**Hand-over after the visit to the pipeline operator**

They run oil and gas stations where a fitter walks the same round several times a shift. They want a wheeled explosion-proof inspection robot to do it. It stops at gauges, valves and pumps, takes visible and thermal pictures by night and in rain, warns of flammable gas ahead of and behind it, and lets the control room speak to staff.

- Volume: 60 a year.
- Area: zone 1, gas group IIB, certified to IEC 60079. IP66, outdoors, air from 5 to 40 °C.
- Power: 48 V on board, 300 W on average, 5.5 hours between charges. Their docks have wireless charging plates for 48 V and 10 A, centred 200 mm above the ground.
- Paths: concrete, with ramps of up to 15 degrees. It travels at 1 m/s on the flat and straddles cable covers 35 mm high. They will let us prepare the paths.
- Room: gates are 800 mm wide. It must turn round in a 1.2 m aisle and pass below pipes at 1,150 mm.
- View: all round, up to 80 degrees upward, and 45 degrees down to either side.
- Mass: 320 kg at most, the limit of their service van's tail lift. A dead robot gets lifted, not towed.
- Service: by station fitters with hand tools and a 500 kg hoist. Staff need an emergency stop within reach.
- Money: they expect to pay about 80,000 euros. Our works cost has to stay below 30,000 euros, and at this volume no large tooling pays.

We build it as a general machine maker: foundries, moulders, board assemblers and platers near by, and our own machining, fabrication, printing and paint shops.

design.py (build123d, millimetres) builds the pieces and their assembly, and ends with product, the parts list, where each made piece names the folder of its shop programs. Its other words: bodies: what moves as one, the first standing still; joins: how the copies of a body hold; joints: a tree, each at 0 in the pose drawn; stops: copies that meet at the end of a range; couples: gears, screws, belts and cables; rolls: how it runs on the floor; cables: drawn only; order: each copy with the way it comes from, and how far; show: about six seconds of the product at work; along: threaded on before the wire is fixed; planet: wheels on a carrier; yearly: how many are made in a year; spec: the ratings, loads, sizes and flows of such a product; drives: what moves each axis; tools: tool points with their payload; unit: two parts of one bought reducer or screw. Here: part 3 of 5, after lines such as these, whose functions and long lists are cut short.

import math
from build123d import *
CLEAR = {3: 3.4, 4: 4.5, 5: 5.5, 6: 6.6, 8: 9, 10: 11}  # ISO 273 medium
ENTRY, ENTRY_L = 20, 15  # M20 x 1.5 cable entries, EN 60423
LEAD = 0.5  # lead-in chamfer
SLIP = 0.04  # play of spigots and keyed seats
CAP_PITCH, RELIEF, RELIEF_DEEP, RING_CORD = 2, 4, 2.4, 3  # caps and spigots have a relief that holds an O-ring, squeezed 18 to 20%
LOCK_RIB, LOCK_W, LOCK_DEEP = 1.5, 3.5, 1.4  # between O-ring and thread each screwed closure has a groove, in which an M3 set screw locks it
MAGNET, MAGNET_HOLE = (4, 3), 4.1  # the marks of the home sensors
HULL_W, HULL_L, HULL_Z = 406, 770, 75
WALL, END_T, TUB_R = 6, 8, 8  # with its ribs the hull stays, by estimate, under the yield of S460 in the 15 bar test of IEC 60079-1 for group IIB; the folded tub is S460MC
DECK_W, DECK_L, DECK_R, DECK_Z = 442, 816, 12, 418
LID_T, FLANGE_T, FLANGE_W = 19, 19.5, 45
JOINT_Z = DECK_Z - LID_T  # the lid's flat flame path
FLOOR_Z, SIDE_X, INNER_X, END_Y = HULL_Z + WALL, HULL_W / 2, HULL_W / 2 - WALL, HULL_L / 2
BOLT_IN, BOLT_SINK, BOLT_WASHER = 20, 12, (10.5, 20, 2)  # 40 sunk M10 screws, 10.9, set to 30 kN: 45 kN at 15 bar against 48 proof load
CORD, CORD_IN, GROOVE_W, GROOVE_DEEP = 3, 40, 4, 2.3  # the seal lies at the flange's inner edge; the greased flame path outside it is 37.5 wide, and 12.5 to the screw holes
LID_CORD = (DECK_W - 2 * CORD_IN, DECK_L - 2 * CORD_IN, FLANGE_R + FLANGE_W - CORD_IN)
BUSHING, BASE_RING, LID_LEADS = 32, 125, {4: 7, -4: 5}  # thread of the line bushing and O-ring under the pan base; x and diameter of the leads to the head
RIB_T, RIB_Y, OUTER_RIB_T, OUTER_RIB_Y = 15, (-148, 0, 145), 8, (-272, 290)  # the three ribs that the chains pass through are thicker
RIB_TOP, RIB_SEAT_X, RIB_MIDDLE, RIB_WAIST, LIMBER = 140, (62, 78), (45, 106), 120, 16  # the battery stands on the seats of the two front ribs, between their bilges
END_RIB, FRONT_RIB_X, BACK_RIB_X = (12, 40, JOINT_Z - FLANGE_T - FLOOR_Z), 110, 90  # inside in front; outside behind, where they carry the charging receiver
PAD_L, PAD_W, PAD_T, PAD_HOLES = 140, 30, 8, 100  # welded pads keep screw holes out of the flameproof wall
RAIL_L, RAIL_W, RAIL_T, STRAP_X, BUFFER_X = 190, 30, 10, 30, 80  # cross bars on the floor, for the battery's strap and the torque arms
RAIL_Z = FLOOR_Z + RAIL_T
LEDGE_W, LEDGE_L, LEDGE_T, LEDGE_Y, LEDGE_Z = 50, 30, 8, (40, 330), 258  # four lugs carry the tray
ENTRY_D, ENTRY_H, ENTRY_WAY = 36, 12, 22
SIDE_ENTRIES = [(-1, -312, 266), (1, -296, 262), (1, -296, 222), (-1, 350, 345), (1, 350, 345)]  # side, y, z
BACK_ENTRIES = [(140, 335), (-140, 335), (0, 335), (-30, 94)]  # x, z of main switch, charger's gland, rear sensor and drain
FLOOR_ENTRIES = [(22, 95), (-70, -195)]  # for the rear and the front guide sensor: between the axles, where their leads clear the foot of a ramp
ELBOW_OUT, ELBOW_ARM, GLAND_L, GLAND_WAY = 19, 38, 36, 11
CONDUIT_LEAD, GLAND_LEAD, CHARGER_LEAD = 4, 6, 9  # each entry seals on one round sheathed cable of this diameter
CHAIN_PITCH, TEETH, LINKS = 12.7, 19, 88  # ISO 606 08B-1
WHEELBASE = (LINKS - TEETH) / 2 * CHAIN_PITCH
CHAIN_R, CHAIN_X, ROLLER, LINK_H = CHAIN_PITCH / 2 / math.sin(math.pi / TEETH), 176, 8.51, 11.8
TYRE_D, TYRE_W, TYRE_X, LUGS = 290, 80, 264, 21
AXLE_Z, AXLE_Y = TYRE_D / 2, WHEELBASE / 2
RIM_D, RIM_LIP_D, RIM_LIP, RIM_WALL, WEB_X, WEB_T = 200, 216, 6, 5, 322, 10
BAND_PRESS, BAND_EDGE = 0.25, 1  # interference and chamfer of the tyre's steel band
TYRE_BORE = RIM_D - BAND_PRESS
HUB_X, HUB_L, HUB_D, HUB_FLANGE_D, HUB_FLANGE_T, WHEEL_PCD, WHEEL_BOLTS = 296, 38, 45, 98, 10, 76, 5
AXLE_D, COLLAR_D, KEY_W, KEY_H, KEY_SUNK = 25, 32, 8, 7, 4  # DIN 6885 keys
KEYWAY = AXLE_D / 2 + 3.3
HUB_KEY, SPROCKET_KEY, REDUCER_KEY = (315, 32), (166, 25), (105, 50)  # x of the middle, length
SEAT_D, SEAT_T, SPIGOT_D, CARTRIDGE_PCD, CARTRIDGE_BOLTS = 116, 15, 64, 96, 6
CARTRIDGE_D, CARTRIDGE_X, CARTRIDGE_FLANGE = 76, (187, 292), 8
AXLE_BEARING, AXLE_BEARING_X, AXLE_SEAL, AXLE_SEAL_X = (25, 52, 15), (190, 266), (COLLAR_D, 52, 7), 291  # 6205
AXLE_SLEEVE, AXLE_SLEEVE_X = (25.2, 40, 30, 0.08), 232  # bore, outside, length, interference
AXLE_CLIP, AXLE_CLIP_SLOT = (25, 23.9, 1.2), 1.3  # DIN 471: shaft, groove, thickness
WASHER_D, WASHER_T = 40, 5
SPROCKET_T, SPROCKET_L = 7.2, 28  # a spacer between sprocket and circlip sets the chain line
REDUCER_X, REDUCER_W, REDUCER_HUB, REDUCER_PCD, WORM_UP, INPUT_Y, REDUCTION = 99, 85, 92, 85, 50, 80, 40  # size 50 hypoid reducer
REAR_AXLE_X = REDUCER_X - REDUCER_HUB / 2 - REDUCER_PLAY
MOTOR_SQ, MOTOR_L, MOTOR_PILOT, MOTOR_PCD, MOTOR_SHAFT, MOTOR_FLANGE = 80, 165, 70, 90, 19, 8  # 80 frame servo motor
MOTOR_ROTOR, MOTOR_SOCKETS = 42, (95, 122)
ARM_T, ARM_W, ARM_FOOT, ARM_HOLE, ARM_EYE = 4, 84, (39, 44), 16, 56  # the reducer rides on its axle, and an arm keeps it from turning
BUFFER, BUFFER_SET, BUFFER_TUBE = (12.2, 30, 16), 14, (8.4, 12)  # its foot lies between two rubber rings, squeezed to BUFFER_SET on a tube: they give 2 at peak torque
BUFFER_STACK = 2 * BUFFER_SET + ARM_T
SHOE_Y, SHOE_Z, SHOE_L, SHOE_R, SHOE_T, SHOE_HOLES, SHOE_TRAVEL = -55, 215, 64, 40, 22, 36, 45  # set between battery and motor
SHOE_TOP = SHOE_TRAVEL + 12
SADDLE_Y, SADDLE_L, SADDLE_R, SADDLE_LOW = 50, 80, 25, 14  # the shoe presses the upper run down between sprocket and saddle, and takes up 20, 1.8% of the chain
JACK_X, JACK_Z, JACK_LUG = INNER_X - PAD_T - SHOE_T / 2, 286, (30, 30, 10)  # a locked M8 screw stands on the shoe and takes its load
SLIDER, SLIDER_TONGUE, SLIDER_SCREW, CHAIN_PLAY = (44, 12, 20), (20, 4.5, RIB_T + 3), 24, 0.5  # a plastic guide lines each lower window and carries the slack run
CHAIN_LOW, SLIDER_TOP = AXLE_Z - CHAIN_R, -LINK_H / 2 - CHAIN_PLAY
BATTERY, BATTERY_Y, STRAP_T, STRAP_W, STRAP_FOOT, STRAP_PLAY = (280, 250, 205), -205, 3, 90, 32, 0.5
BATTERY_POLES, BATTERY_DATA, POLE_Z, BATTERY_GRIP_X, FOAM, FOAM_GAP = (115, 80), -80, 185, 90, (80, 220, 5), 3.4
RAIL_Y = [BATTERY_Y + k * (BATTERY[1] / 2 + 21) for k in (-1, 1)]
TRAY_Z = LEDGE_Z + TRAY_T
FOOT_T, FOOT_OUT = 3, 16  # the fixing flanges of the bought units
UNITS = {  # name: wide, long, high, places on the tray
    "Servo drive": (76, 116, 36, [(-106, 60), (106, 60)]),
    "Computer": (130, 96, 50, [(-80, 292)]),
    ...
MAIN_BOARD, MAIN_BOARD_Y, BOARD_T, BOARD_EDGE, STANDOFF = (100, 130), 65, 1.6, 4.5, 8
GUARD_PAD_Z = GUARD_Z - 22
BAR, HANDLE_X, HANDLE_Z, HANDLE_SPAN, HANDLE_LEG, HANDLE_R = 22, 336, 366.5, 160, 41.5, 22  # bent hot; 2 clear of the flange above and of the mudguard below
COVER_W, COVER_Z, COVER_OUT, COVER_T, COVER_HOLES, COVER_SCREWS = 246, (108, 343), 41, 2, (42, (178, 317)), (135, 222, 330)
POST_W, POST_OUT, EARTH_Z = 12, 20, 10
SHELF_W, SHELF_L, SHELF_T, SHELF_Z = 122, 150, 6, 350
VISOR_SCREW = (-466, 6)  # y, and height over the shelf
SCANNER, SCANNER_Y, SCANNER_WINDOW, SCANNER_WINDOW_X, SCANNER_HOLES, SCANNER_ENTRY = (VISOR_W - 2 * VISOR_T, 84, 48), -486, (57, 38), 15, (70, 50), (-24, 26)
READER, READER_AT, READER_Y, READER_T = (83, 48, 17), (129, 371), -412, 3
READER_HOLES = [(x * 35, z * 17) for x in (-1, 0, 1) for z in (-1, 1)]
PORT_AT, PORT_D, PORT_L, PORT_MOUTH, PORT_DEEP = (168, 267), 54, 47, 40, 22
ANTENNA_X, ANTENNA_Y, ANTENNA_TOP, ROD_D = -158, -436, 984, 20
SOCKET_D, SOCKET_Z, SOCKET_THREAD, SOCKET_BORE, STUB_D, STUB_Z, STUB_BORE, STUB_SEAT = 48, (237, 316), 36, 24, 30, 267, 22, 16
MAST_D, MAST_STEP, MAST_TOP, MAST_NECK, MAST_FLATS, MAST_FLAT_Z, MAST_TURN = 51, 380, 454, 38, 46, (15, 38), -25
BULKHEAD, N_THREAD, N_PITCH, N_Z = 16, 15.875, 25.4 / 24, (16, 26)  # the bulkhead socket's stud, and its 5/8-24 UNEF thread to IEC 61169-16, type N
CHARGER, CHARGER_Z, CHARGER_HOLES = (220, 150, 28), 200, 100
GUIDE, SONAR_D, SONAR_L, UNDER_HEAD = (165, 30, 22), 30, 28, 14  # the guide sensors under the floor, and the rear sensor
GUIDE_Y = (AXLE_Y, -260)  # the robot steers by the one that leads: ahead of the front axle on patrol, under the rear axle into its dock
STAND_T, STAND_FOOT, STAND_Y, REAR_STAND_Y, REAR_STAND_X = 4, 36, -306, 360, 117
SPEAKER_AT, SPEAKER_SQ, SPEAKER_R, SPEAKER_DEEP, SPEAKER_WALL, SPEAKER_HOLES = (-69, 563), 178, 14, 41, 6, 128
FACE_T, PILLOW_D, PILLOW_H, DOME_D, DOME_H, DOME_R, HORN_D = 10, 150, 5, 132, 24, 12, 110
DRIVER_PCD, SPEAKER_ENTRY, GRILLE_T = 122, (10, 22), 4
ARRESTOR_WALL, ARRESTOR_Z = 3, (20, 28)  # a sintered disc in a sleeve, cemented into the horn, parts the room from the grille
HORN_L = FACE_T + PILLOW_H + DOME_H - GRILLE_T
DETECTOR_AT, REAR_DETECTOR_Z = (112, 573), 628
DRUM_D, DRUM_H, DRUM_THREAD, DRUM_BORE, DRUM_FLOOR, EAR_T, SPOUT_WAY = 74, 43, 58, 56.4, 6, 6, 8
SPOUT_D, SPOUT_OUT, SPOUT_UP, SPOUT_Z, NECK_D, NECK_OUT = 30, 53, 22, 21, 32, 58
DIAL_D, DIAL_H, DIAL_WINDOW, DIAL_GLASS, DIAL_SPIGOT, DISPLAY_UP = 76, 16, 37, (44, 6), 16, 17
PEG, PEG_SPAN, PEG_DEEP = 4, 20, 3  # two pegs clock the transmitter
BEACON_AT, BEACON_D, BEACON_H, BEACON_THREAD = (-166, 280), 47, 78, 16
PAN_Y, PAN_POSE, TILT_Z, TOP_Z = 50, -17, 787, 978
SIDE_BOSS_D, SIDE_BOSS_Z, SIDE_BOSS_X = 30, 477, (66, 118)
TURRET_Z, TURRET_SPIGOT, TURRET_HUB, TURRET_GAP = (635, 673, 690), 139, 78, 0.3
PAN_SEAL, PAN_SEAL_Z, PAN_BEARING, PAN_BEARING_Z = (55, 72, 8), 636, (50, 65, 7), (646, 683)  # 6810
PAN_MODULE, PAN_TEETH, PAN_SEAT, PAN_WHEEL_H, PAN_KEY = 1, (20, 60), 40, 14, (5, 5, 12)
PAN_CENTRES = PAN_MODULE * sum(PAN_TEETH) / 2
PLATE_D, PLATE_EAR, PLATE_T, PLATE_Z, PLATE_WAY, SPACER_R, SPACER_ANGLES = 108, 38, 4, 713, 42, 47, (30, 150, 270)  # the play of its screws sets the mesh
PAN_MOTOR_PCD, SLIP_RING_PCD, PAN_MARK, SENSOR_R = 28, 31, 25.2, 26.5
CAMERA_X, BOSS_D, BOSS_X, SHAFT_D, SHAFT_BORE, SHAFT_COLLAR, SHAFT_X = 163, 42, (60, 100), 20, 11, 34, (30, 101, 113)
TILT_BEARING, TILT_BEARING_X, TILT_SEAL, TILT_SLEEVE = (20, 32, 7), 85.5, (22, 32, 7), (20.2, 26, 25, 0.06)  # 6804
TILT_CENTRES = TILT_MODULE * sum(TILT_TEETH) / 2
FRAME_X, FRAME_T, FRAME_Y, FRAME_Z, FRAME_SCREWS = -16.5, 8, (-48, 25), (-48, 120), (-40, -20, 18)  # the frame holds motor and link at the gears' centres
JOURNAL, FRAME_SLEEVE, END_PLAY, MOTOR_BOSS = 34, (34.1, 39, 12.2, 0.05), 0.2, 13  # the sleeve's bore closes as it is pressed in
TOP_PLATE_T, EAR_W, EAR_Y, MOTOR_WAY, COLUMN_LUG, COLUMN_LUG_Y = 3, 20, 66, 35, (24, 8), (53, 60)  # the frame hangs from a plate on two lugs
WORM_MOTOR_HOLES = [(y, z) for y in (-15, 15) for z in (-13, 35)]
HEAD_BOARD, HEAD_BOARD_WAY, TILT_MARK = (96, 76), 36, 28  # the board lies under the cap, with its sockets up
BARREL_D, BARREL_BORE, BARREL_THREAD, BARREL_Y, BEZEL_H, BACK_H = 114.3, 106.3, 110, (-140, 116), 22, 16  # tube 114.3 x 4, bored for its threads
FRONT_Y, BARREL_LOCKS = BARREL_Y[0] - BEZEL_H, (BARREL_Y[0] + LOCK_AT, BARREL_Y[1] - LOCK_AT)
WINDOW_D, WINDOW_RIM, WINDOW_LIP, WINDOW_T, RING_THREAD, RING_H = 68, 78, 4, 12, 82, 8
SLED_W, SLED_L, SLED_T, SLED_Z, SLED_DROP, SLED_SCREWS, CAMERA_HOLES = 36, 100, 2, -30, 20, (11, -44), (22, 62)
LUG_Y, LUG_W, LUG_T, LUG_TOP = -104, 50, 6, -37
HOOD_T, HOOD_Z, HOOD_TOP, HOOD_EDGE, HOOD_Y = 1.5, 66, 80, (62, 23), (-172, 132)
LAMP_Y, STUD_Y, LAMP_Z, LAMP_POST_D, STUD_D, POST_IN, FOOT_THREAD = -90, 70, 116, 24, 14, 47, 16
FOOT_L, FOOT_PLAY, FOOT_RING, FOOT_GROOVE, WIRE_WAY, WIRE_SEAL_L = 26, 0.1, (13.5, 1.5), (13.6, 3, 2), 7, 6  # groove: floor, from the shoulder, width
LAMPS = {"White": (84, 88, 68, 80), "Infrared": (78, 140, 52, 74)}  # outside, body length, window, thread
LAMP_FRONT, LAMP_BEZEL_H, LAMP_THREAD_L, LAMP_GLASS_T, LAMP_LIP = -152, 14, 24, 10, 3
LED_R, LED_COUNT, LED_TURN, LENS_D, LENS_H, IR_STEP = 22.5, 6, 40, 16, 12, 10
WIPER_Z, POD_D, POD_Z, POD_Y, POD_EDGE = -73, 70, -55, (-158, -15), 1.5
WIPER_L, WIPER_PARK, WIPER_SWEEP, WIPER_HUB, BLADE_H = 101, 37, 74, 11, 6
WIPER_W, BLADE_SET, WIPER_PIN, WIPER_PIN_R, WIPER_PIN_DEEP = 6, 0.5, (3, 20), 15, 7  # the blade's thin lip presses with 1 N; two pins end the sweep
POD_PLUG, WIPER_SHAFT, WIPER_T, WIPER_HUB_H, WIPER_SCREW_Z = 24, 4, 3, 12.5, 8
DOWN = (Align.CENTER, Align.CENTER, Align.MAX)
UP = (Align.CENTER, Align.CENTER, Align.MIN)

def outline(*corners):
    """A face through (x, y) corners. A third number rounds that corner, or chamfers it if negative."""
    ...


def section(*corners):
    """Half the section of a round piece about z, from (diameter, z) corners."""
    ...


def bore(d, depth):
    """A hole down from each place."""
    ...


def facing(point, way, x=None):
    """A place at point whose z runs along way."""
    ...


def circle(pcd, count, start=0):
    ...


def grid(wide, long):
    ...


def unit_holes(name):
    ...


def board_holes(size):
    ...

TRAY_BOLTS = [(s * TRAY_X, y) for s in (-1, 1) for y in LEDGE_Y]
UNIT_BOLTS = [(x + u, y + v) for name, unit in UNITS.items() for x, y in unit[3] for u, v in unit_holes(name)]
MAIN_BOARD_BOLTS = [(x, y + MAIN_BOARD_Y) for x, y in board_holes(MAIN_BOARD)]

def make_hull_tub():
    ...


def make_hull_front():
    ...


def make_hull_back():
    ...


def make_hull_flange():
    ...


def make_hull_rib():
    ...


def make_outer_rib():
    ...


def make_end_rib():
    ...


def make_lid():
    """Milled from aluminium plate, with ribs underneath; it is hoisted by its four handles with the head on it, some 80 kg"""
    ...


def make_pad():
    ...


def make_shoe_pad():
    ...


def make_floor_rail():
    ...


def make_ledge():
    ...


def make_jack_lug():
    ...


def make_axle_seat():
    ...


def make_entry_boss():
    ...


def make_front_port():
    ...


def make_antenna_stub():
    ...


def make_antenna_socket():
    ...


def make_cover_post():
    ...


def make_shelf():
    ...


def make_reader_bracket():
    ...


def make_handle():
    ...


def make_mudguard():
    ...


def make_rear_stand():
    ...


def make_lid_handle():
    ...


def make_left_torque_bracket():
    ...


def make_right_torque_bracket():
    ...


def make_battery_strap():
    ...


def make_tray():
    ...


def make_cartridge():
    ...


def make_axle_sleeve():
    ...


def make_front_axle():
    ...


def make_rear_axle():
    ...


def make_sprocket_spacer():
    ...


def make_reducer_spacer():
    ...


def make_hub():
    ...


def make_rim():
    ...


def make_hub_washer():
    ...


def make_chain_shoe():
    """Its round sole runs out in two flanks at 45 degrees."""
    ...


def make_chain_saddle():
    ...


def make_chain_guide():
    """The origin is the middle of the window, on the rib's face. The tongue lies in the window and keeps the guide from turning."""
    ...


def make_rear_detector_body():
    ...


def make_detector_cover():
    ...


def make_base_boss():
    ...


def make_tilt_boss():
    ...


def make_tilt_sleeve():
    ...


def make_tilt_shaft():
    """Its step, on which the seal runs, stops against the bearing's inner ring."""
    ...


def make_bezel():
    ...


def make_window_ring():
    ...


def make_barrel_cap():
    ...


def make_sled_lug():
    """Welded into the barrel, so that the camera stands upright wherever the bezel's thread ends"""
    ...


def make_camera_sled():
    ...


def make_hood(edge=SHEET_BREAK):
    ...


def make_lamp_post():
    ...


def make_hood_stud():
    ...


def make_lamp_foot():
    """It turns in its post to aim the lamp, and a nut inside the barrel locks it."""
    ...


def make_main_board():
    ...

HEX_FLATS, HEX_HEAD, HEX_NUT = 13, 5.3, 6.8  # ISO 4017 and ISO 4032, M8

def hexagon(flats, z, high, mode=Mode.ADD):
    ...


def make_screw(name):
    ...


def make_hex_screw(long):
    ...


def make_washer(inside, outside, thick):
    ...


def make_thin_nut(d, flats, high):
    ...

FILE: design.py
def make_standoff(d, high, flats, stud):
    with BuildPart() as standoff:
        hexagon(flats, 0, high)
        Cylinder(d / 2, stud, align=DOWN)
        with Locations((0, 0, high)):
            bore(d, min(high - 2, 12))
    return standoff.part


def make_inner_ring(d, outside, wide):
    with BuildPart() as ring:
        race = d + 0.32 * (outside - d)
        revolve(section((d, 0, -0.3), (race, 0), (race, 0.3 * wide), (race + 2, 0.4 * wide), (race + 2, 0.6 * wide), (race, 0.7 * wide), (race, wide), (d, wide, -0.3)), Axis.Z)
    return ring.part


def make_outer_ring(d, outside, wide):
    with BuildPart() as ring:
        race = d + 0.32 * (outside - d) + 0.1
        revolve(section((race, 0), (outside, 0, -0.3), (outside, wide, -0.3), (race, wide), (race, 0.7 * wide), (race + 2, 0.6 * wide), (race + 2, 0.4 * wide), (race, 0.3 * wide)), Axis.Z)
    return ring.part


def make_shaft_seal(d, outside, wide):
    """DIN 3760; its air side lies on z = 0."""
    room = outside - d
    with BuildPart() as seal:
        revolve(section((d + 0.2 * room, 0), (outside, 0, -0.4), (outside, wide, -0.4), (outside - 0.25 * room, wide), (outside - 0.25 * room, 0.3 * wide), (d + 0.35 * room, 0.3 * wide),
                        (d + 0.35 * room, 0.9 * wide), (d + 0.15 * room, 0.9 * wide), (d, 0.75 * wide), (d, 0.68 * wide)), Axis.Z)
    return seal.part


def make_circlip(d, groove, thick):
    with BuildPart() as clip:
        with BuildSketch():
            with Locations((0, 0.02 * d)):
                Circle(groove / 2 + 0.095 * d)
            with Locations((0, -groove / 2)):
                RectangleRounded(0.46 * d, 0.32 * d, 1.5)
                Rectangle(0.16 * d, d / 2, mode=Mode.SUBTRACT)
            with Locations(*[(k * 0.155 * d, -groove / 2 - 0.08 * d) for k in (-1, 1)]):
                Circle(1, mode=Mode.SUBTRACT)
            Circle(groove / 2, mode=Mode.SUBTRACT)
        extrude(amount=thick)
    return clip.part


def make_key(wide, high, long):
    with BuildPart() as key:
        with BuildSketch():
            SlotOverall(long, wide)
        extrude(amount=high)
    return key.part


def ring_for(d):
    """Bore and cord of the O-ring in the relief of this diameter."""
    return int(d - 2 * RELIEF_DEEP), RING_CORD


def make_o_ring(inside, cord):
    with BuildPart() as ring:
        Torus((inside + cord) / 2, cord / 2)
    return ring.part


def make_cord_seal(wide, long, r):
    with BuildPart() as seal:
        with BuildSketch(mode=Mode.PRIVATE) as way:
            RectangleRounded(wide, long, r)
        path = way.sketch.wire()
        with BuildSketch(Plane(path @ 0, z_dir=path % 0)):
            Circle(CORD / 2)
        sweep(path=path)
    return seal.part


def make_gland():
    """Flameproof conduit union; it seats on z = 0, and a seal in its stud grips the lead."""
    with BuildPart() as gland:
        revolve(section((0, -ENTRY_L), (ENTRY, -ENTRY_L, -1), (ENTRY, 0), (21, 0), (21, GLAND_L - 6), (19, GLAND_L - 6), (19, GLAND_L, -1), (0, GLAND_L)), Axis.Z)
        hexagon(24, 0, 7)
        hexagon(24, 15, 12)
        bore(CONDUIT_LEAD, ENTRY_L)
        with Locations((0, 0, GLAND_L)):
            bore(GLAND_WAY, GLAND_L)
            bore(16.4, 8)
    return gland.part


def make_entry_grommet():
    """It lines a hole in the wall from inside; z = 0 is the wall's inner face."""
    with BuildPart() as grommet:
        revolve(section((CONDUIT_LEAD, -2, 1), (28, -2, 0.5), (28, 0), (ENTRY_WAY + 0.3, 0), (ENTRY_WAY + 0.3, 3, -LEAD), (CONDUIT_LEAD, 3)), Axis.Z)
    return grommet.part

def make_line_bushing():
    """The head's leads are potted in it, so that hull and head are two flameproof rooms; z = 0 is the deck."""
    with BuildPart() as bushing:
        revolve(section((0, -LID_T), (BUSHING, -LID_T, -1), (BUSHING, 0), (28, 0), (28, 24, -1), (0, 24)), Axis.Z)
        hexagon(36, 0, 8)
        for x, d in LID_LEADS.items():
            with Locations((x, 0, 24)):
                bore(d, 24 + LID_T)
    return bushing.part


def make_elbow():
    """Swivelling flameproof conduit elbow; its mouth points along +x, and a seal in its stud grips the lead."""
    with BuildPart() as elbow:
        revolve(section((0, -ENTRY_L), (ENTRY, -ENTRY_L, -1), (ENTRY, 0), (23, 0), (23, ELBOW_OUT + 12, 8), (0, ELBOW_OUT + 12)), Axis.Z)
        hexagon(24, 0, 5)
        with BuildSketch(Plane.YZ.offset(15)):
            with Locations((0, ELBOW_OUT)):
                RegularPolygon(12, 6, major_radius=False)
        extrude(amount=13)
        with Locations(facing((ELBOW_ARM, 0, ELBOW_OUT), (1, 0, 0))):
            Cylinder(20 / 2, ELBOW_ARM, align=DOWN)
            bore(16.4, 8)
            bore(GLAND_WAY, ELBOW_ARM)
        with Locations((0, 0, ELBOW_OUT + 6)):
            bore(GLAND_WAY + 0.4, ELBOW_OUT + 6)
        bore(CONDUIT_LEAD, ENTRY_L)
    return elbow.part


def make_cable_gland(lead):
    """Barrier gland: its seal fits the sheath, and compound fills the room round the cores."""
    with BuildPart() as gland:
        revolve(section((0, -ENTRY_L), (ENTRY, -ENTRY_L, -1), (ENTRY, 0), (ENTRY, 22, 4), (0, 22)), Axis.Z)
        hexagon(24, 0, 5)
        hexagon(22, 9, 9)
        Cylinder(lead / 2, 60, mode=Mode.SUBTRACT)
    return gland.part


def make_breather():
    """Flameproof breather and drain, with a sintered arrestor."""
    with BuildPart() as breather:
        revolve(section((0, -ENTRY_L), (ENTRY, -ENTRY_L, -1), (ENTRY, 0), (21, 0), (21, 40, -2), (0, 40)), Axis.Z)
        hexagon(24, 0, 7)
        hexagon(24, 20, 12)
    return breather.part


def make_plug(d, collar, high):
    """DIN 908 screw plug."""
    with BuildPart() as plug:
        revolve(section((0, -14), (d, -14, -1), (d, 0), (collar, 0), (collar, high, -1), (0, high)), Axis.Z)
        hexagon(d / 2, high, -7, Mode.SUBTRACT)
    return plug.part


def make_pin(d, long):
    with BuildPart() as pin:
        revolve(section((0, 0), (d, 0, -0.3), (d, long, -0.3), (0, long)), Axis.Z)
    return pin.part


def make_disc(d, thick):
    with BuildPart() as disc:
        Cylinder(d / 2, thick, align=UP)
    return disc.part


# ---------------------------------------------------------------- bought units

def make_tyre():
    """The rubber comes vulcanised on a steel band, whose bore grips the rim; both are drawn as one solid"""
    half, r, groove = TYRE_W / 2, TYRE_D / 2, 9
    with BuildPart() as tyre:
        revolve(section((TYRE_BORE, -half, -BAND_EDGE), (TYRE_D - 40, -half), (TYRE_D - 3, 2 - half, 6), (TYRE_D, -14), (TYRE_D, 14), (TYRE_D - 3, half - 2, 6), (TYRE_D - 40, half),
                        (TYRE_BORE, half, -BAND_EDGE)), Axis.Z)
        gaps, sipes = [], []
        for s in (-1, 1):
            for k in range(LUGS):
                angle = (k + (s + 1) / 4) * 360 / LUGS
                gaps.append(Rot(0, 0, angle) * (Plane.YZ.offset(r - groove) * outline((-6, s * (half + 2)), (-5.5, s * 12), (-3, s * 2), (2, s * 2), (6, s * (half + 2)))))
                sipes.append(Rot(0, 0, angle + 180 / LUGS) * (Plane.YZ.offset(r - 5) * outline((-1, s * 10), (1, s * 10), (1, s * 30), (-1, s * 30))))
        extrude(gaps + sipes, groove + 1, mode=Mode.SUBTRACT)
    return tyre.part


def make_sprocket():
    seat, tip, thick, hub = 0.505 * ROLLER, 41.2, SPROCKET_T, 60
    with BuildPart() as sprocket:
        revolve(section((AXLE_D, -thick / 2), (2 * tip - 12, -thick / 2), (2 * tip, -2), (2 * tip, 2), (2 * tip - 12, thick / 2), (hub, thick / 2), (hub, SPROCKET_L - thick / 2), (AXLE_D, SPROCKET_L - thick / 2)), Axis.Z)
        with BuildSketch(Plane.XY.offset(-thick / 2)):
            with PolarLocations(CHAIN_R, TEETH):
                Circle(seat)
                add(outline((-1.6, -4), (4, -6.3), (4, 6.3), (-1.6, 4)))
        extrude(amount=thick, mode=Mode.SUBTRACT)
        Box(KEYWAY, KEY_W, 60, align=(Align.MIN, Align.CENTER, Align.CENTER), mode=Mode.SUBTRACT)
        with Locations(facing((hub / 2, 0, 14), (1, 0, 0))):
            bore(6, hub / 2)
    return sprocket.part


def make_chain():
    """The loop round sprockets at the origin and at x = WHEELBASE, with a roller on top of the first. Its side plates are two bands"""
    run, pins = WHEELBASE / CHAIN_PITCH, []
    for k in range(LINKS):
        lap, step = divmod(k, LINKS / 2)
        pin = Vector(step * CHAIN_PITCH, CHAIN_R) if step < run else Vector(WHEELBASE, 0) + Vector(0, CHAIN_R).rotate(Axis.Z, -(step - run) * 360 / TEETH)
        pins.append(Vector(WHEELBASE, 0) - pin if lap else pin)
    with BuildPart() as chain:
        with BuildSketch(Plane.XY.offset(3.9), Plane.XY.offset(-7.3)):
            with Locations((WHEELBASE / 2, 0)):
                SlotCenterToCenter(WHEELBASE, 2 * CHAIN_R + LINK_H)
                SlotCenterToCenter(WHEELBASE, 2 * CHAIN_R - LINK_H, mode=Mode.SUBTRACT)
        extrude(amount=3.4)
        with Locations(*pins):
            Cylinder(ROLLER / 2, 16)
    return chain.part


def make_reducer_case():
    """The hollow shaft lies along x, the input faces -y."""
    with BuildPart() as case:
        extrude(Plane.YZ * outline((-60, -60, 8), (60, -60, 8), (60, 84, 8), (-60, 84, 8)), REDUCER_W / 2, both=True)
        with Locations(facing((0, -60, WORM_UP), (0, -1, 0))):
            Cylinder(32, INPUT_Y - 60, align=UP)
        with BuildSketch(Plane.XZ.offset(INPUT_Y)):
            with Locations((0, WORM_UP)):
                RectangleRounded(MOTOR_SQ, MOTOR_SQ, 6)
        extrude(amount=-12)
        for d, wide in ((40.1, REDUCER_W), (78, 30)):
            Cylinder(d / 2, wide, rotation=(0, 90, 0), mode=Mode.SUBTRACT)
        with Locations(facing((0, -INPUT_Y, WORM_UP), (0, -1, 0))):
            bore(MOTOR_PILOT + SLIP, 3.5)
            bore(30.1, 42)
            bore(24.1, INPUT_Y + 50)
            with Locations(*circle(MOTOR_PCD, 4, 45)):
                bore(6, 12)
        with Locations(facing((0, 29.9 - INPUT_Y, WORM_UP), (0, -1, 0))):
            bore(38.1, 12.1)
        with Locations(*[facing((s * REDUCER_W / 2, y, z), (s, 0, 0)) for s in (-1, 1) for y, z in circle(REDUCER_PCD, 4, 45)]):
            bore(8, 14)
    return case.part


def make_reducer_wheel():
    with BuildPart() as wheel:
        half = REDUCER_HUB / 2
        revolve(section((AXLE_D, -half, -1), (40, -half), (40, -14.9), (74, -14.9), (74, 14.9), (40, 14.9), (40, half), (AXLE_D, half, -1)), Axis.Z)
        Box(KEYWAY, KEY_W, REDUCER_HUB, align=(Align.MIN, Align.CENTER, Align.CENTER), mode=Mode.SUBTRACT)
    return wheel.part


def make_reducer_worm():
    """z runs from the motor's flange into the reducer."""
    with BuildPart() as worm:
        revolve(section((MOTOR_SHAFT, 4), (30, 4), (30, 30), (38, 30), (38, 41.9), (24, 41.9), (24, INPUT_Y + 49.9), (0, INPUT_Y + 49.9), (0, 37), (MOTOR_SHAFT, 37)), Axis.Z)
        Box(MOTOR_SHAFT / 2 + 2.8, 6, 37, align=(Align.MIN, Align.CENTER, Align.MIN), mode=Mode.SUBTRACT)
    return worm.part


def make_drive_motor():
    half = MOTOR_SQ / 2
    with BuildPart() as motor:
        with BuildSketch():
            RectangleRounded(MOTOR_SQ, MOTOR_SQ, 6)
        extrude(amount=-MOTOR_FLANGE)
        extrude(outline(*[(x * half, y * half, -26) for x, y in ((-1, -1), (1, -1), (1, 1), (-1, 1))]), -MOTOR_L + 28)  # stator and brake
        Cylinder(34, MOTOR_L, align=DOWN)  # encoder
        Cylinder(MOTOR_PILOT / 2, 3, align=UP)
        with Locations(*[(0, half, -z) for z in MOTOR_SOCKETS]):
            Box(22, 16, 18)  # power and brake socket, encoder socket
        with Locations((0, 0, 3)):
            bore(MOTOR_SHAFT + 0.1, 100)
        with Locations((0, 0, -19.9)):
            bore(MOTOR_ROTOR + 0.8, 60.2)
        with Locations(*circle(MOTOR_PCD, 4, 45)):
            bore(CLEAR[6], MOTOR_FLANGE)
    return motor.part


def make_drive_motor_shaft():
    with BuildPart() as shaft:
        revolve(section((0, -96.9), (MOTOR_SHAFT, -96.9), (MOTOR_SHAFT, -80), (MOTOR_ROTOR, -80), (MOTOR_ROTOR, -20), (MOTOR_SHAFT, -20), (MOTOR_SHAFT, 35, -1), (0, 35)), Axis.Z)
        with Locations((MOTOR_SHAFT / 2 - 0.5, 0, 20)):
            Box(6, 6, 25)
    return shaft.part


def make_planetary_motor(d, long, boss, deep, shaft, pcd=0):
    with BuildPart() as motor:
        revolve(section((0, -long), (0.9 * d, -long), (0.9 * d, -0.88 * long), (d - 0.2, -0.88 * long), (d - 0.2, -0.37 * long), (d, -0.37 * long), (d, 0, -0.4), (boss, 0), (boss, 2), (0, 2)), Axis.Z)
        if pcd:
            with Locations(*circle(pcd, 4, 45)):
                bore(3, deep)
        with Locations((0, 0, 2)):
            bore(shaft + 0.1, 2 + deep)
    return motor.part


def make_motor_shaft(d, inside, long, flat):
    with BuildPart() as shaft:
        revolve(section((0, -inside), (d, -inside), (d, 0), (d - SLIP, 0), (d - SLIP, long, -0.3), (0, long)), Axis.Z)
        with Locations(((d - SLIP) / 2, 0, long)):
            Box(d / 4, d, 2 * flat, mode=Mode.SUBTRACT)
    return shaft.part


def make_tilt_motor():
    """The worm gearbox's face lies on z = 0, the motor stands along +y."""
    with BuildPart() as motor:
        extrude(outline((-20, -18, 3), (20, -18, 3), (20, 40, 3), (-20, 40, 3)), -33)
        with Locations(facing((0, 40, -16.5), (0, 1, 0))):
            Cylinder(31.5 / 2, 52, align=UP)
            Cylinder(28 / 2, 62, align=UP)  # encoder
        Cylinder((MOTOR_BOSS - SLIP) / 2, 2, align=UP)
        with Locations((0, 0, 2)):
            bore(8.1, 32)
        with Locations(*WORM_MOTOR_HOLES):
            bore(4, 6)
    return motor.part


def make_slip_ring():
    with BuildPart() as stator:
        revolve(section((0, -40), (22, -40), (22, 0), (38, 0), (38, 2.5), (10.1, 2.5), (10.1, -2), (16.2, -2), (16.2, -30), (0, -30)), Axis.Z)
        with Locations(*[(x, y, 2.5) for x, y in circle(SLIP_RING_PCD, 3, 60)]):
            bore(CLEAR[3], 2.5)
    return stator.part


def make_slip_ring_rotor():
    with BuildPart() as rotor:
        revolve(section((0, -29.9), (16, -29.9), (16, -2.1), (10, -2.1), (10, 12), (0, 12)), Axis.Z)
    return rotor.part


def make_home_sensor():
    with BuildPart() as sensor:
        Cylinder(5 / 2, 22, align=UP)
    return sensor.part


def make_window():
    with BuildPart() as window:
        revolve(section((0, 0), (WINDOW_D, 0), (WINDOW_D, WINDOW_LIP), (WINDOW_RIM, WINDOW_LIP), (WINDOW_RIM, WINDOW_T), (0, WINDOW_T)), Axis.Z)
    return window.part


def make_camera(wide, high, long, lens):
    """It stands on z = 0, and its lens looks along -y."""
    with BuildPart() as camera:
        Box(wide, long, high, align=(Align.CENTER, Align.MIN, Align.MIN))
        fillet(camera.edges().filter_by(Axis.Y), 3)
        with Locations(facing((0, -38, -SLED_Z), (0, -1, 0))):
            Cylinder(lens / 2, 38, align=DOWN)
            bore(lens - 8, 3)
        with Locations(*[facing((0, y, 0), (0, 0, -1)) for y in CAMERA_HOLES]):
            bore(3, 6)
    return camera.part


def make_lens():
    with BuildPart() as lens:
        revolve(section((7, 0), (10, 0), (LENS_D, LENS_H - 1.5), (LENS_D, LENS_H), (0, LENS_H), (0, 4), (7, 4)), Axis.Z)
    return lens.part


def infrared_leds():
    return [((i - j) * IR_STEP / math.sqrt(2), (i + j) * IR_STEP / math.sqrt(2)) for i in range(-2, 3) for j in range(-2, 3) if i * i + j * j < 5]


def make_infrared_louvre():
    with BuildPart() as louvre:
        with BuildSketch():
            Circle(LAMPS["Infrared"][2] / 2 + 1)
            with Locations(*infrared_leds()):
                Rectangle(IR_STEP - 1.6, IR_STEP - 1.6, rotation=45, mode=Mode.SUBTRACT)
        extrude(amount=3)
    return louvre.part


def make_wiper_blade():
    """A back with a thin lip that leans, and bends over on the glass."""
    tip = BLADE_H + BLADE_SET
    with BuildPart() as blade:
        extrude(Plane.YZ.offset(30) * outline((-2, 0), (2, 0), (2, 1.5), (-0.5, 1.5), (2, tip), (0.9, tip), (-1.6, 1.5), (-2, 1.5)), WIPER_L - 32, dir=(1, 0, 0))
    return blade.part


def make_battery():
    with BuildPart() as battery:
        Box(*BATTERY, align=UP)
        fillet(battery.edges(), 10)
        with Locations(*[(s * BATTERY_GRIP_X, 0, BATTERY[2]) for s in (-1, 1)]):
            Box(76, 120, 45, align=DOWN, mode=Mode.SUBTRACT)
            Box(16, 120, 12, align=DOWN)  # sunk handles
        with Locations(*[facing((x, BATTERY[1] / 2, POLE_Z), (0, 1, 0)) for x in (*BATTERY_POLES, BATTERY_DATA)]):
            Cylinder(9, 12, align=UP)  # terminals and data socket
    return battery.part


def make_unit(name):
    wide, long, high, _ = UNITS[name]
    with BuildPart() as unit:
        Box(wide, long + 2 * FOOT_OUT, FOOT_T, align=UP)
        Box(wide, long, high, align=UP)
        if wide > 60:
            with Locations(*[(x, 0, high) for x in range(-wide // 2 + 22, wide // 2 - 18, 8)]):
                Box(4, long, 10, mode=Mode.SUBTRACT)  # cooling fins
        with Locations(*[(k * (wide / 2 - 6), 0, high) for k in (-1, 1)]):
            Box(9, 0.7 * long, 8, align=UP)  # terminal strips
        with Locations(*[(x, y, FOOT_T) for x, y in unit_holes(name)]):
            bore(CLEAR[4], FOOT_T)
    return unit.part


def make_scanner():
    wide, long, high = SCANNER
    with BuildPart() as scanner:
        Box(wide, long, high, align=UP)
        fillet(scanner.edges().filter_by(Axis.Y), 2)
        with Locations((SCANNER_WINDOW_X, -long / 2, high / 2 + 2)):
            Box(SCANNER_WINDOW[0], 8, SCANNER_WINDOW[1], mode=Mode.SUBTRACT)
        with Locations(*[facing((x, y, 0), (0, 0, -1)) for x, y in grid(*SCANNER_HOLES)]):
            bore(6, 10)
        with Locations(facing((wide / 2, *SCANNER_ENTRY), (1, 0, 0))):
            bore(ENTRY, ENTRY_L + 3)
        with Locations(*[facing((s * wide / 2, VISOR_SCREW[0] - SCANNER_Y, VISOR_SCREW[1]), (s, 0, 0)) for s in (-1, 1)]):
            bore(4, 8)
    return scanner.part


def make_pane(wide, high, thick):
    with BuildPart() as pane:
        Box(wide, high, thick, align=UP)
    return pane.part


def make_reader():
    with BuildPart() as reader:
        with BuildSketch():
            RectangleRounded(*READER[:2], 5)
        extrude(amount=READER[2])
        fillet(reader.edges().group_by(Axis.Z)[-1], 1.5)
        with Locations(facing((READER[0] / 2, 0, READER[2] / 2), (1, 0, 0))):
            Cylinder(6, 14, align=UP)  # cable outlet
        with Locations(*[(x, y, READER[2]) for x, y in READER_HOLES]):
            bore(CLEAR[3], READER[2])
    return reader.part


def potted(size, r, screws):
    """A potted block with sunk screws."""
    with BuildPart() as block:
        with BuildSketch():
            RectangleRounded(*size[:2], r)
        extrude(amount=size[2])
        fillet(block.edges().group_by(Axis.Z)[-1], 4)
        with Locations(*[(x, y, size[2]) for x, y in screws]):
            bore(CLEAR[6], size[2])
            bore(12, size[2] - UNDER_HEAD)
    return block.part


def make_charger():
    return potted(CHARGER, 14, grid(2 * BACK_RIB_X, CHARGER_HOLES))


def make_guide_sensor():
    return potted(GUIDE, 6, circle(PAD_HOLES, 2))


def make_rear_sensor():
    with BuildPart() as sensor:
        revolve(section((0, -ENTRY_L), (ENTRY, -ENTRY_L, -1), (ENTRY, 0), (SONAR_D, 0), (SONAR_D, SONAR_L, -1), (SONAR_D - 6, SONAR_L), (SONAR_D - 6, SONAR_L - 2), (0, SONAR_L - 2)), Axis.Z)
        hexagon(SONAR_D + 2, 0, 8)
    return sensor.part


def make_switch_body():
    with BuildPart() as body:
        revolve(section((0, -45), (18, -45), (18, -ENTRY_L), (ENTRY, -ENTRY_L), (ENTRY, 0), (34, 0), (34, 14, -2), (20, 14), (20, 22), (0, 22)), Axis.Z)
    return body.part


def make_stop_head():
    with BuildPart() as head:
        revolve(section((0, 22), (40, 22, 1), (40, 36, 8), (0, 36)), Axis.Z)
    return head.part


def make_switch_knob():
    with BuildPart() as knob:
        revolve(section((0, 22), (32, 22), (32, 26, 1), (0, 26)), Axis.Z)
        with BuildSketch(Plane.XY.offset(26)):
            SlotOverall(32, 9, rotation=90)
        extrude(amount=10)
    return knob.part


def make_beacon_body():
    with BuildPart() as body:
        revolve(section((8, -16), (BEACON_THREAD, -16, -1), (BEACON_THREAD, 0), (34, 0), (34, 5), (BEACON_D, 5, -1), (BEACON_D, BEACON_H, -1), (0, BEACON_H), (0, 10), (8, 10)), Axis.Z)
    return body.part


def make_beacon_lens():
    with BuildPart() as lens:
        revolve(section((BEACON_D - 8, 0), (BEACON_D - 2, 0), (BEACON_D - 2, 30, 20), (0, 30), (0, 27), (BEACON_D - 8, 27, 17)), Axis.Z)
    return lens.part


def make_antenna_bulkhead():
    """N socket; the coaxial lead is potted in its stud."""
    top = N_Z[1]
    with BuildPart() as socket:
        revolve(section((0, -14), (BULKHEAD, -14, -1), (BULKHEAD, 0), (22, 0), (22, 4), (N_THREAD, 4), (N_THREAD, top, -LEAD), (8.1, top), (8.1, top - 9), (0, top - 9)), Axis.Z)
        hexagon(19, 4, 8)
    return socket.part


def make_antenna_connector():
    """N plug at the antenna's foot."""
    low, seat = N_Z
    with BuildPart() as connector:
        revolve(section((0, seat - 8), (8, seat - 8), (8, seat), (N_THREAD, seat), (N_THREAD, low), (22, low, -1), (22, 30, -1), (ROD_D, 30), (ROD_D, 44), (0, 44)), Axis.Z)
    return connector.part


def make_antenna_rod():
    top = ANTENNA_TOP - MAST_TOP
    with BuildPart() as rod:
        revolve(section((0, 44), (ROD_D, 44), (ROD_D, top - 21), (ROD_D + 3, top - 21), (ROD_D + 3, top, 2), (0, top)), Axis.Z)
    return rod.part


def make_speaker_driver():
    with BuildPart() as driver:
        revolve(section((0, -12), (40, -16), (106, 0), (DRIVER_PCD + 10, 0), (DRIVER_PCD + 10, -2), (108, -2), (60, -20), (60, -34), (0, -34)), Axis.Z)
        with Locations(*circle(DRIVER_PCD, 4, 45)):
            bore(CLEAR[4], 2)
    return driver.part


def make_speaker_arrestor():
    """Its sleeve lies between the grille and the driver's flange."""
    (low, high), outside, inside = ARRESTOR_Z, HORN_D - 0.1, HORN_D - 2 * ARRESTOR_WALL
    with BuildPart() as arrestor:
        revolve(section((0, low), (inside, low), (inside, 0), (outside, 0), (outside, HORN_L, -LEAD), (inside, HORN_L), (inside, high), (0, high)), Axis.Z)
    return arrestor.part


def make_gas_probe():
    """Catalytic head; the gas enters through the sintered disc at its tip."""
    with BuildPart() as probe:
        revolve(section((0, -13), (ENTRY, -13, -1), (ENTRY, 0), (25, 0), (25, 6), (21, 6), (21, 8), (23, 8), (23, 48), (21, 48), (21, 50), (23, 50), (23, 68), (20, 69), (20, 74, -1), (15, 74), (15, 71), (0, 71)), Axis.Z)
    return probe.part


def make_transmitter():
    top = DRUM_H - DRUM_FLOOR - DIAL_SPIGOT
    with BuildPart() as module:
        revolve(section((0, 0), (30, 0), (30, top - 3), (DRUM_BORE - 0.4, top - 3), (DRUM_BORE - 0.4, top), (42, top), (42, top + DISPLAY_UP), (0, top + DISPLAY_UP)), Axis.Z)
        with GridLocations(PEG_SPAN, 0, 2, 1):
            Cylinder((PEG - 0.1) / 2, PEG_DEEP - 0.5, align=DOWN)
    return module.part


# ---------------------------------------------------------------- where things stand

SIDES, FLIP = (-1, 1), Rot(180, 0, 0)
AXLES = [facing((0, e * AXLE_Y, AXLE_Z), (s, 0, 0), (0, 0, 1)) for s in SIDES for e in SIDES]  # left front, left rear, right front, right rear
WHEELS = [place * Rot(0, 0, 180 / TEETH * (k % 2 == 0)) for k, place in enumerate(AXLES)]  # the chain sets the front wheels half a tooth on
HALVES = [Rot(0, 0, 180), Rot(0, 0, 0)]
GUARDS = [Pos(0, e * AXLE_Y) * half for half in HALVES for e in SIDES]
MOTORS = [facing((s * REDUCER_X, AXLE_Y - INPUT_Y, AXLE_Z + WORM_UP), (0, 1, 0), (-1, 0, 0)) for s in SIDES]
SHOES, SADDLES = [[facing((s * INNER_X, y, z), (-s, 0, 0), (0, -s, 0)) for s in SIDES] for y, z in ((SHOE_Y, SHOE_Z), (SADDLE_Y, AXLE_Z))]
JACKS = [Pos(s * JACK_X, SHOE_Y) for s in SIDES]
SLIDERS = [facing((s * CHAIN_X, y + s * RIB_T / 2, CHAIN_LOW), (0, -s, 0), (s, 0, 0)) for s in SIDES for y in RIB_Y]
BUFFERS = [Pos(s * BUFFER_X, RAIL_Y[1], RAIL_Z) for s in SIDES]
AXLE_ENDS = [place * Pos(0, 0, REAR_AXLE_X) * FLIP for place in WHEELS[1::2]]
SIDE_PORTS = [facing((s * SIDE_X, y, z), (s, 0, 0), (0, -1, 0) if y < 0 else (0, 0, 1)) for s, y, z in SIDE_ENTRIES]
BACK_PORTS = [facing((x, END_Y, z), (0, 1, 0)) for x, z in BACK_ENTRIES]
FRONT_PORT = facing((PORT_AT[0], -END_Y, PORT_AT[1]), (0, -1, 0))
CHARGER_AT = facing((0, END_Y + END_RIB[1], CHARGER_Z), (0, 1, 0))
GUIDES = [facing((0, y, HULL_Z), (0, 0, -1)) for y in GUIDE_Y]
FLOOR_PORTS = [facing((x, y, HULL_Z), (0, 0, -1), (0, math.copysign(1, y), 0)) for x, y in FLOOR_ENTRIES]
SCANNER_AT = Pos(0, SCANNER_Y, SHELF_Z)
SCANNER_PORT = SCANNER_AT * facing((SCANNER[0] / 2, *SCANNER_ENTRY), (1, 0, 0))
ANTENNA_PORT = facing((ANTENNA_X, END_T - END_Y, STUB_Z), (0, 1, 0))
READER_FACE = facing((READER_AT[0], READER_Y, READER_AT[1]), (0, -1, 0))
SPEAKER = facing((SPEAKER_AT[0], STAND_Y - STAND_T, SPEAKER_AT[1]), (0, -1, 0))
SPEAKER_PORT = SPEAKER * facing((-SPEAKER_SQ / 2, *SPEAKER_ENTRY), (-1, 0, 0))
DETECTORS = [facing((DETECTOR_AT[0], STAND_Y - STAND_T, DETECTOR_AT[1]), (0, -1, 0))] + [facing((s * REAR_STAND_X, REAR_STAND_Y + STAND_T, REAR_DETECTOR_Z), (0, 1, 0), (-1, 0, 0)) for s in SIDES]
DETECTOR_PORTS, DETECTOR_SPARES = [[place * facing((k * s * SPOUT_OUT, SPOUT_UP, SPOUT_Z), (k * s, 0, 0)) for place, s in zip(DETECTORS, (1, 1, -1))] for k in (1, -1)]
BASE = Pos(0, PAN_Y)
BASE_BOSSES = [BASE * facing((0, 0, SIDE_BOSS_Z), (s, 0, 0)) for s in SIDES]
PAN = BASE * Rot(0, 0, PAN_POSE)
PAN_PINION = PAN * Pos(0, PAN_CENTRES) * Rot(0, 0, 270 + (180 + PAN_TEETH[1] * (90 + PAN_POSE)) / PAN_TEETH[0])
HEAD = PAN * Pos(0, 0, TILT_Z)
STUBS = [HEAD * facing((0, 0, 0), (s, 0, 0), (0, 0, 1)) for s in SIDES]
TILT_PINION = STUBS[0] * Pos(TILT_CENTRES, 0)
FRAME = HEAD * facing((FRAME_X, 0, 0), (-1, 0, 0), (0, -1, 0))
HEAD_BOARD_FACE = HEAD * Pos(0, 0, FRAME_Z[1] + TOP_PLATE_T)
CAMERAS = [HEAD * Pos(s * CAMERA_X, 0) for s in SIDES]
BARRELS = [place * facing((0, 0, 0), (0, 1, 0)) for place in CAMERAS]
SLEDS = [place * Pos(0, LUG_Y - SLED_T, SLED_Z) for place in CAMERAS]
LAMP_FEET = [place * Pos(0, LAMP_Y, HOOD_Z + HOOD_T) for place in CAMERAS]
INFRARED, WHITE = [place * Pos(0, -LAMP_Z, LAMP_FRONT) for place in BARRELS]
WIPER = BARRELS[1] * Pos(0, -WIPER_Z)
WIPER_ARM = WIPER * Rot(0, 0, 270 - WIPER_PARK)
WIPER_FACE = FRONT_Y - BLADE_H - WIPER_T


def up(z):
    return Pos(0, 0, z)


def locking(thread, z, long):
    """The place of a set screw of this length, with its tip on the floor of a lock groove."""
    return facing((LOCK_DEEP - thread / 2 - long, 0, z), (-1, 0, 0))


def spread(place, points, z=0):
    return [place * Pos(x, y, z) for x, y in points]


if __name__ == "__main__":
    ORIGIN, DECK = Pos(0, 0, 0), up(DECK_Z)
    pad, entry_boss, gland, elbow, post, handle, mudguard = make_pad(), make_entry_boss(), make_gland(), make_elbow(), make_cover_post(), make_handle(), make_mudguard()
    rail, ledge, seat, cartridge, axle_sleeve, hub, rim, tyre = make_floor_rail(), make_ledge(), make_axle_seat(), make_cartridge(), make_axle_sleeve(), make_hub(), make_rim(), make_tyre()
    front_axle, rear_axle, sprocket, chain, shoe, rib, washer = make_front_axle(), make_rear_axle(), make_sprocket(), make_chain(), make_chain_shoe(), make_hull_rib(), make_hub_washer()
    case, worm_wheel, worm, motor, motor_shaft = make_reducer_case(), make_reducer_wheel(), make_reducer_worm(), make_drive_motor(), make_drive_motor_shaft()
    rear_stand, grip, rear_detector, cover, probe, transmitter = make_rear_stand(), make_lid_handle(), make_rear_detector_body(), make_detector_cover(), make_gas_probe(), make_transmitter()
    base_boss, tilt_boss, tilt_sleeve, tilt_shaft, bezel, ring = make_base_boss(), make_tilt_boss(), make_tilt_sleeve(), make_tilt_shaft(), make_bezel(), make_window_ring()
    barrel_cap, sled, hood, lamp_post, stud, foot, lens = make_barrel_cap(), make_camera_sled(), make_hood(), make_lamp_post(), make_hood_stud(), make_lamp_foot(), make_lens()
    inner, outer = [{size: make(*size) for size in (AXLE_BEARING, PAN_BEARING, TILT_BEARING)} for make in (make_inner_ring, make_outer_ring)]
    axle_seal, tilt_seal, axle_clip, barrel_ring = make_shaft_seal(*AXLE_SEAL), make_shaft_seal(*TILT_SEAL), make_circlip(*AXLE_CLIP), make_o_ring(*ring_for(BARREL_THREAD))
    switch_body, wire_seal, magnet, lug = make_switch_body(), make_washer(2.6, WIRE_WAY + 1, WIRE_SEAL_L), make_disc(*MAGNET), make_sled_lug()

    keys = {key: make_key(KEY_W, KEY_H, key[1]) for key in (HUB_KEY, SPROCKET_KEY, REDUCER_KEY)}
    key_at = {key: facing((AXLE_D / 2 - KEY_SUNK, 0, key[0]), (1, 0, 0), (0, 0, 1)) for key in keys}
    standoff, spacer, nut = make_standoff(3, STANDOFF, 5.5, 6), make_standoff(5, PLATE_Z - TURRET_Z[1], 8, 8), make_thin_nut(5, 8, 2.7)
    plug, servo_drive, sensor, dial_glass, display = make_plug(ENTRY, 25, 4), make_unit("Servo drive"), make_home_sensor(), make_disc(*DIAL_GLASS), make_pane(24, 16, 1)
    slider, saddle, buffer, lid_washer, shoe_pad = make_chain_guide(), make_chain_saddle(), make_washer(*BUFFER), make_washer(*BOLT_WASHER), make_shoe_pad()
    CAP = {size: make_screw("ISO4762 " + size) for size in ("M3x6", "M3x8", "M3x10", "M4x8", "M4x10", "M5x12", "M5x16", "M5x30", "M6x10", "M6x12", "M6x16", "M6x20", "M6x30", "M6x55",
                                                            "M8x12", "M8x16", "M8x20", "M8x45", "M10x20")}
    HEX = {long: make_hex_screw(long) for long in (16, 20, 65)}
    BUTTON = {size: make_screw("ISO7380 " + size) for size in ("M3x20", "M4x10", "M4x12", "M5x10", "M5x12")}
    SET = {size: make_screw("ISO4026 " + size) for size in ("M3x4", "M3x5", "M3x6", "M3x8", "M3x12", "M4x5", "M4x6", "M6x8", "M6x12")}
    OUT = Rot(0, 90, 0)  # turns a screw's head toward +x

    assembly = Compound(children=[
        up(HULL_Z) * make_hull_tub(),  # Hull tub-1
        facing((0, END_T - END_Y, HULL_Z), (0, -1, 0)) * make_hull_front(),  # Hull front-1
        facing((0, END_Y, HULL_Z), (0, -1, 0)) * make_hull_back(),  # Hull back-1
        up(JOINT_Z - FLANGE_T) * make_hull_flange(),  # Hull flange-1
        *[facing((0, y + RIB_T / 2, 0), (0, -1, 0)) * rib for y in RIB_Y],  # Hull rib
        *[facing((0, y + OUTER_RIB_T / 2, 0), (0, -1, 0)) * make_outer_rib() for y in OUTER_RIB_Y],  # Outer rib
        *[Pos(s * x, y, FLOOR_Z) * make_end_rib() for x, y in ((FRONT_RIB_X, END_T - END_Y), (BACK_RIB_X, END_Y)) for s in SIDES],  # End rib
        *[Pos(0, y, FLOOR_Z) * rail for y in RAIL_Y],  # Floor rail
        *[Pos(0, y) * half * Pos(INNER_X, 0, LEDGE_Z) * ledge for half in HALVES for y in LEDGE_Y],  # Ledge
        *[place * pad for place in [at * facing((SIDE_X, 0, GUARD_PAD_Z), (1, 0, 0)) for at in GUARDS] + GUIDES],  # Pad
        *[place * shoe_pad for place in SHOES + SADDLES],  # Shoe pad
        *[half * Pos(INNER_X, s * SHOE_Y, JACK_Z) * make_jack_lug() for s, half in zip(SIDES, HALVES)],  # Jack lug
        *[place * up(SIDE_X) * seat for place in AXLES],  # Axle seat
        *[place * entry_boss for place in SIDE_PORTS + BACK_PORTS + [Pos(x, y, FLOOR_Z) for x, y in FLOOR_ENTRIES]],  # Entry boss
        FRONT_PORT * make_front_port(),  # Front port-1
        facing((ANTENNA_X, -END_Y, STUB_Z), (0, -1, 0)) * make_antenna_stub(),  # Antenna stub-1
        Pos(ANTENNA_X, ANTENNA_Y, SOCKET_Z[0]) * make_antenna_socket(),  # Antenna socket-1
        *[Pos(s * (COVER_W / 2 - COVER_T - POST_W / 2), -END_Y - POST_OUT / 2, HULL_Z) * post for s in SIDES],  # Cover post
        Pos(0, -END_Y, SHELF_Z) * make_shelf(),  # Shelf-1
        Pos(READER_AT[0], READER_Y, READER_AT[1]) * make_reader_bracket(),  # Reader bracket-1
        *[place * Pos(SIDE_X + BAR / 2, 0, HANDLE_Z) * handle for place in GUARDS],  # Handle

        *[place * cartridge for place in AXLES],  # Cartridge
        *[place * up(AXLE_SLEEVE_X) * axle_sleeve for place in AXLES],  # Axle sleeve
        *[place * up(x) * outer[AXLE_BEARING] for place in AXLES for x in AXLE_BEARING_X],  # Axle bearing outer
        *[place * up(x) * inner[AXLE_BEARING] for place in AXLES for x in AXLE_BEARING_X],  # Axle bearing inner
        *[place * up(AXLE_SEAL_X) * FLIP * axle_seal for place in AXLES],  # Axle seal
        *[at * CAP["M8x16"] for place in AXLES for at in spread(place, circle(CARTRIDGE_PCD, CARTRIDGE_BOLTS, 30), SIDE_X + SEAT_T + CARTRIDGE_FLANGE)],  # Cartridge screw
        *[place * up(SIDE_X + SEAT_T - RELIEF / 2) * make_o_ring(*ring_for(SPIGOT_D)) for place in AXLES],  # Cartridge O-ring
        *[place * front_axle for place in WHEELS[::2]],  # Front axle
        *[place * rear_axle for place in WHEELS[1::2]],  # Rear axle
        *[place * up(AXLE_BEARING_X[0] - AXLE_CLIP[2]) * axle_clip for place in WHEELS],  # Axle circlip
        *[place * key_at[HUB_KEY] * keys[HUB_KEY] for place in WHEELS],  # Hub key
        *[place * key_at[SPROCKET_KEY] * keys[SPROCKET_KEY] for place in WHEELS],  # Sprocket key
        *[place * key_at[REDUCER_KEY] * keys[REDUCER_KEY] for place in WHEELS[1::2]],  # Reducer key
        *[place * up(CHAIN_X + SPROCKET_T / 2) * make_sprocket_spacer() for place in WHEELS],  # Sprocket spacer
        *[place * up(CHAIN_X) * FLIP * sprocket for place in WHEELS],  # Sprocket
        *[place * Pos(AXLE_D / 2 - KEY_SUNK + KEY_H + 12, 0, CHAIN_X - 14) * OUT * SET["M6x12"] for place in WHEELS],  # Sprocket screw
        *[place * hub for place in WHEELS],  # Hub
        *[place * washer for place in [at * up(HUB_X + HUB_L) for at in WHEELS] + AXLE_ENDS + [at * up(BUFFER_STACK) for at in BUFFERS]],  # Hub washer
        *[place * up(HUB_X + HUB_L + WASHER_T) * CAP["M8x20"] for place in WHEELS],  # Hub screw
        *[place * rim for place in WHEELS],  # Rim
        *[place * up(TYRE_X + TYRE_W / 2) * tyre for place in WHEELS],  # Tyre
        *[at * CAP["M8x20"] for place in WHEELS for at in spread(place, circle(WHEEL_PCD, WHEEL_BOLTS), WEB_X + WEB_T)],  # Wheel screw
        *[facing((s * CHAIN_X, AXLE_Y, AXLE_Z), (-1, 0, 0), (0, -1, 0)) * chain for s in SIDES],  # Chain
        *[place * up(PAD_T) * shoe for place in SHOES],  # Chain shoe
        *[place * up(PAD_T) * saddle for place in SADDLES],  # Chain saddle
        *[place * Pos(k * SHOE_HOLES / 2, 0, PAD_T + SHOE_T) * make_washer(6.4, 18, 1.6) for place in SHOES + SADDLES for k in SIDES],  # Shoe washer
        *[place * Pos(k * SHOE_HOLES / 2, 0, PAD_T + SHOE_T + 1.6) * CAP["M6x30"] for place in SHOES + SADDLES for k in SIDES],  # Shoe screw
        *[place * up(SHOE_Z + SHOE_TOP + HEX_HEAD) * FLIP * HEX[65] for place in JACKS],  # Jack screw
        *[place * up(JACK_Z - HEX_NUT) * make_thin_nut(8, HEX_FLATS, HEX_NUT) for place in JACKS],  # Jack nut
        *[place * slider for place in SLIDERS],  # Chain guide
        *[place * Pos(-SLIDER_SCREW, SLIDER_TOP - SLIDER[1] / 2, -SLIDER[2]) * FLIP * CAP["M5x30"] for place in SLIDERS],  # Chain guide screw
        *[place * up(REDUCER_X + REDUCER_HUB / 2) * make_reducer_spacer() for place in WHEELS[1::2]],  # Reducer spacer
        *[place * up(WASHER_T) * HEX[20] for place in AXLE_ENDS],  # Axle end screw
        *[Pos(s * REDUCER_X, AXLE_Y, AXLE_Z) * case for s in SIDES],  # Reducer case
        *[place * up(REDUCER_X) * worm_wheel for place in WHEELS[1::2]],  # Reducer wheel
        *[place * worm for place in MOTORS],  # Reducer worm
        *[place * motor for place in MOTORS],  # Drive motor
        *[place * motor_shaft for place in MOTORS],  # Drive motor shaft
        *[at * FLIP * CAP["M6x16"] for place in MOTORS for at in spread(place, circle(MOTOR_PCD, 4, 45), -MOTOR_FLANGE)],  # Motor screw
        Pos(REDUCER_W / 2 - REDUCER_X, AXLE_Y) * make_left_torque_bracket(),  # Left torque bracket-1
        Pos(REDUCER_X - REDUCER_W / 2, AXLE_Y) * make_right_torque_bracket(),  # Right torque bracket-1
        *[place * up(z + (BUFFER_SET - BUFFER[2]) / 2) * buffer for place in BUFFERS for z in (0, BUFFER_SET + ARM_T)],  # Torque buffer
        *[place * make_washer(*BUFFER_TUBE, BUFFER_STACK) for place in BUFFERS],  # Buffer tube
        *[at * FLIP * HEX[16] for place in AXLES[1::2] for at in spread(place, circle(REDUCER_PCD, 4, 45), REDUCER_X - REDUCER_W / 2 - ARM_T)],  # Reducer screw
        *[place * up(BUFFER_STACK + WASHER_T) * CAP["M8x45"] for place in BUFFERS],  # Bracket screw

        Pos(0, BATTERY_Y, RIB_TOP) * make_battery(),  # Battery-1
        Pos(0, BATTERY_Y, RIB_TOP + BATTERY[2]) * make_pane(*FOAM),  # Battery pad-1
        Pos(0, BATTERY_Y, RAIL_Z) * make_battery_strap(),  # Battery strap-1
        *[Pos(s * STRAP_X, y, RAIL_Z + STRAP_T) * CAP["M8x12"] for s in SIDES for y in RAIL_Y],  # Strap screw
        up(LEDGE_Z) * make_tray(),  # Tray-1
        *[place * CAP["M6x12"] for place in spread(ORIGIN, TRAY_BOLTS, TRAY_Z)],  # Tray screw
        *[place * servo_drive for place in spread(ORIGIN, UNITS["Servo drive"][3], TRAY_Z)],  # Servo drive
        Pos(*UNITS["Computer"][3][0], TRAY_Z) * make_unit("Computer"),  # Computer-1
        Pos(*UNITS["Radio"][3][0], TRAY_Z) * make_unit("Radio"),  # Radio-1
        Pos(*UNITS["Converter"][3][0], TRAY_Z) * make_unit("Converter"),  # Converter-1
        Pos(*UNITS["Contactor"][3][0], TRAY_Z) * make_unit("Contactor"),  # Contactor-1
        Pos(*UNITS["Fuse"][3][0], TRAY_Z) * make_unit("Fuse"),  # Fuse-1
        Pos(*UNITS["Branch fuse"][3][0], TRAY_Z) * make_unit("Branch fuse"),  # Branch fuse-1
        Pos(*UNITS["Precharge resistor"][3][0], TRAY_Z) * make_unit("Precharge resistor"),  # Precharge resistor-1
        Pos(*UNITS["Precharge relay"][3][0], TRAY_Z) * make_unit("Precharge relay"),  # Precharge relay-1
        Pos(*UNITS["Charge relay"][3][0], TRAY_Z) * make_unit("Charge relay"),  # Charge relay-1
        *[place * CAP["M4x8"] for place in spread(ORIGIN, UNIT_BOLTS, TRAY_Z + FOOT_T)],  # Unit screw
        *[place * standoff for place in spread(ORIGIN, MAIN_BOARD_BOLTS, TRAY_Z) + spread(HEAD_BOARD_FACE, board_holes(HEAD_BOARD))],  # Standoff
        Pos(0, MAIN_BOARD_Y, TRAY_Z + STANDOFF) * make_main_board(),  # Main board-1
        *[place * up(STANDOFF + BOARD_T) * CAP["M3x6"] for place in spread(ORIGIN, MAIN_BOARD_BOLTS, TRAY_Z) + spread(HEAD_BOARD_FACE, board_holes(HEAD_BOARD))],  # Board screw

        up(JOINT_Z - GROOVE_DEEP + CORD / 2) * make_cord_seal(*LID_CORD),  # Lid seal-1
        up(JOINT_Z) * make_lid(),  # Lid-1
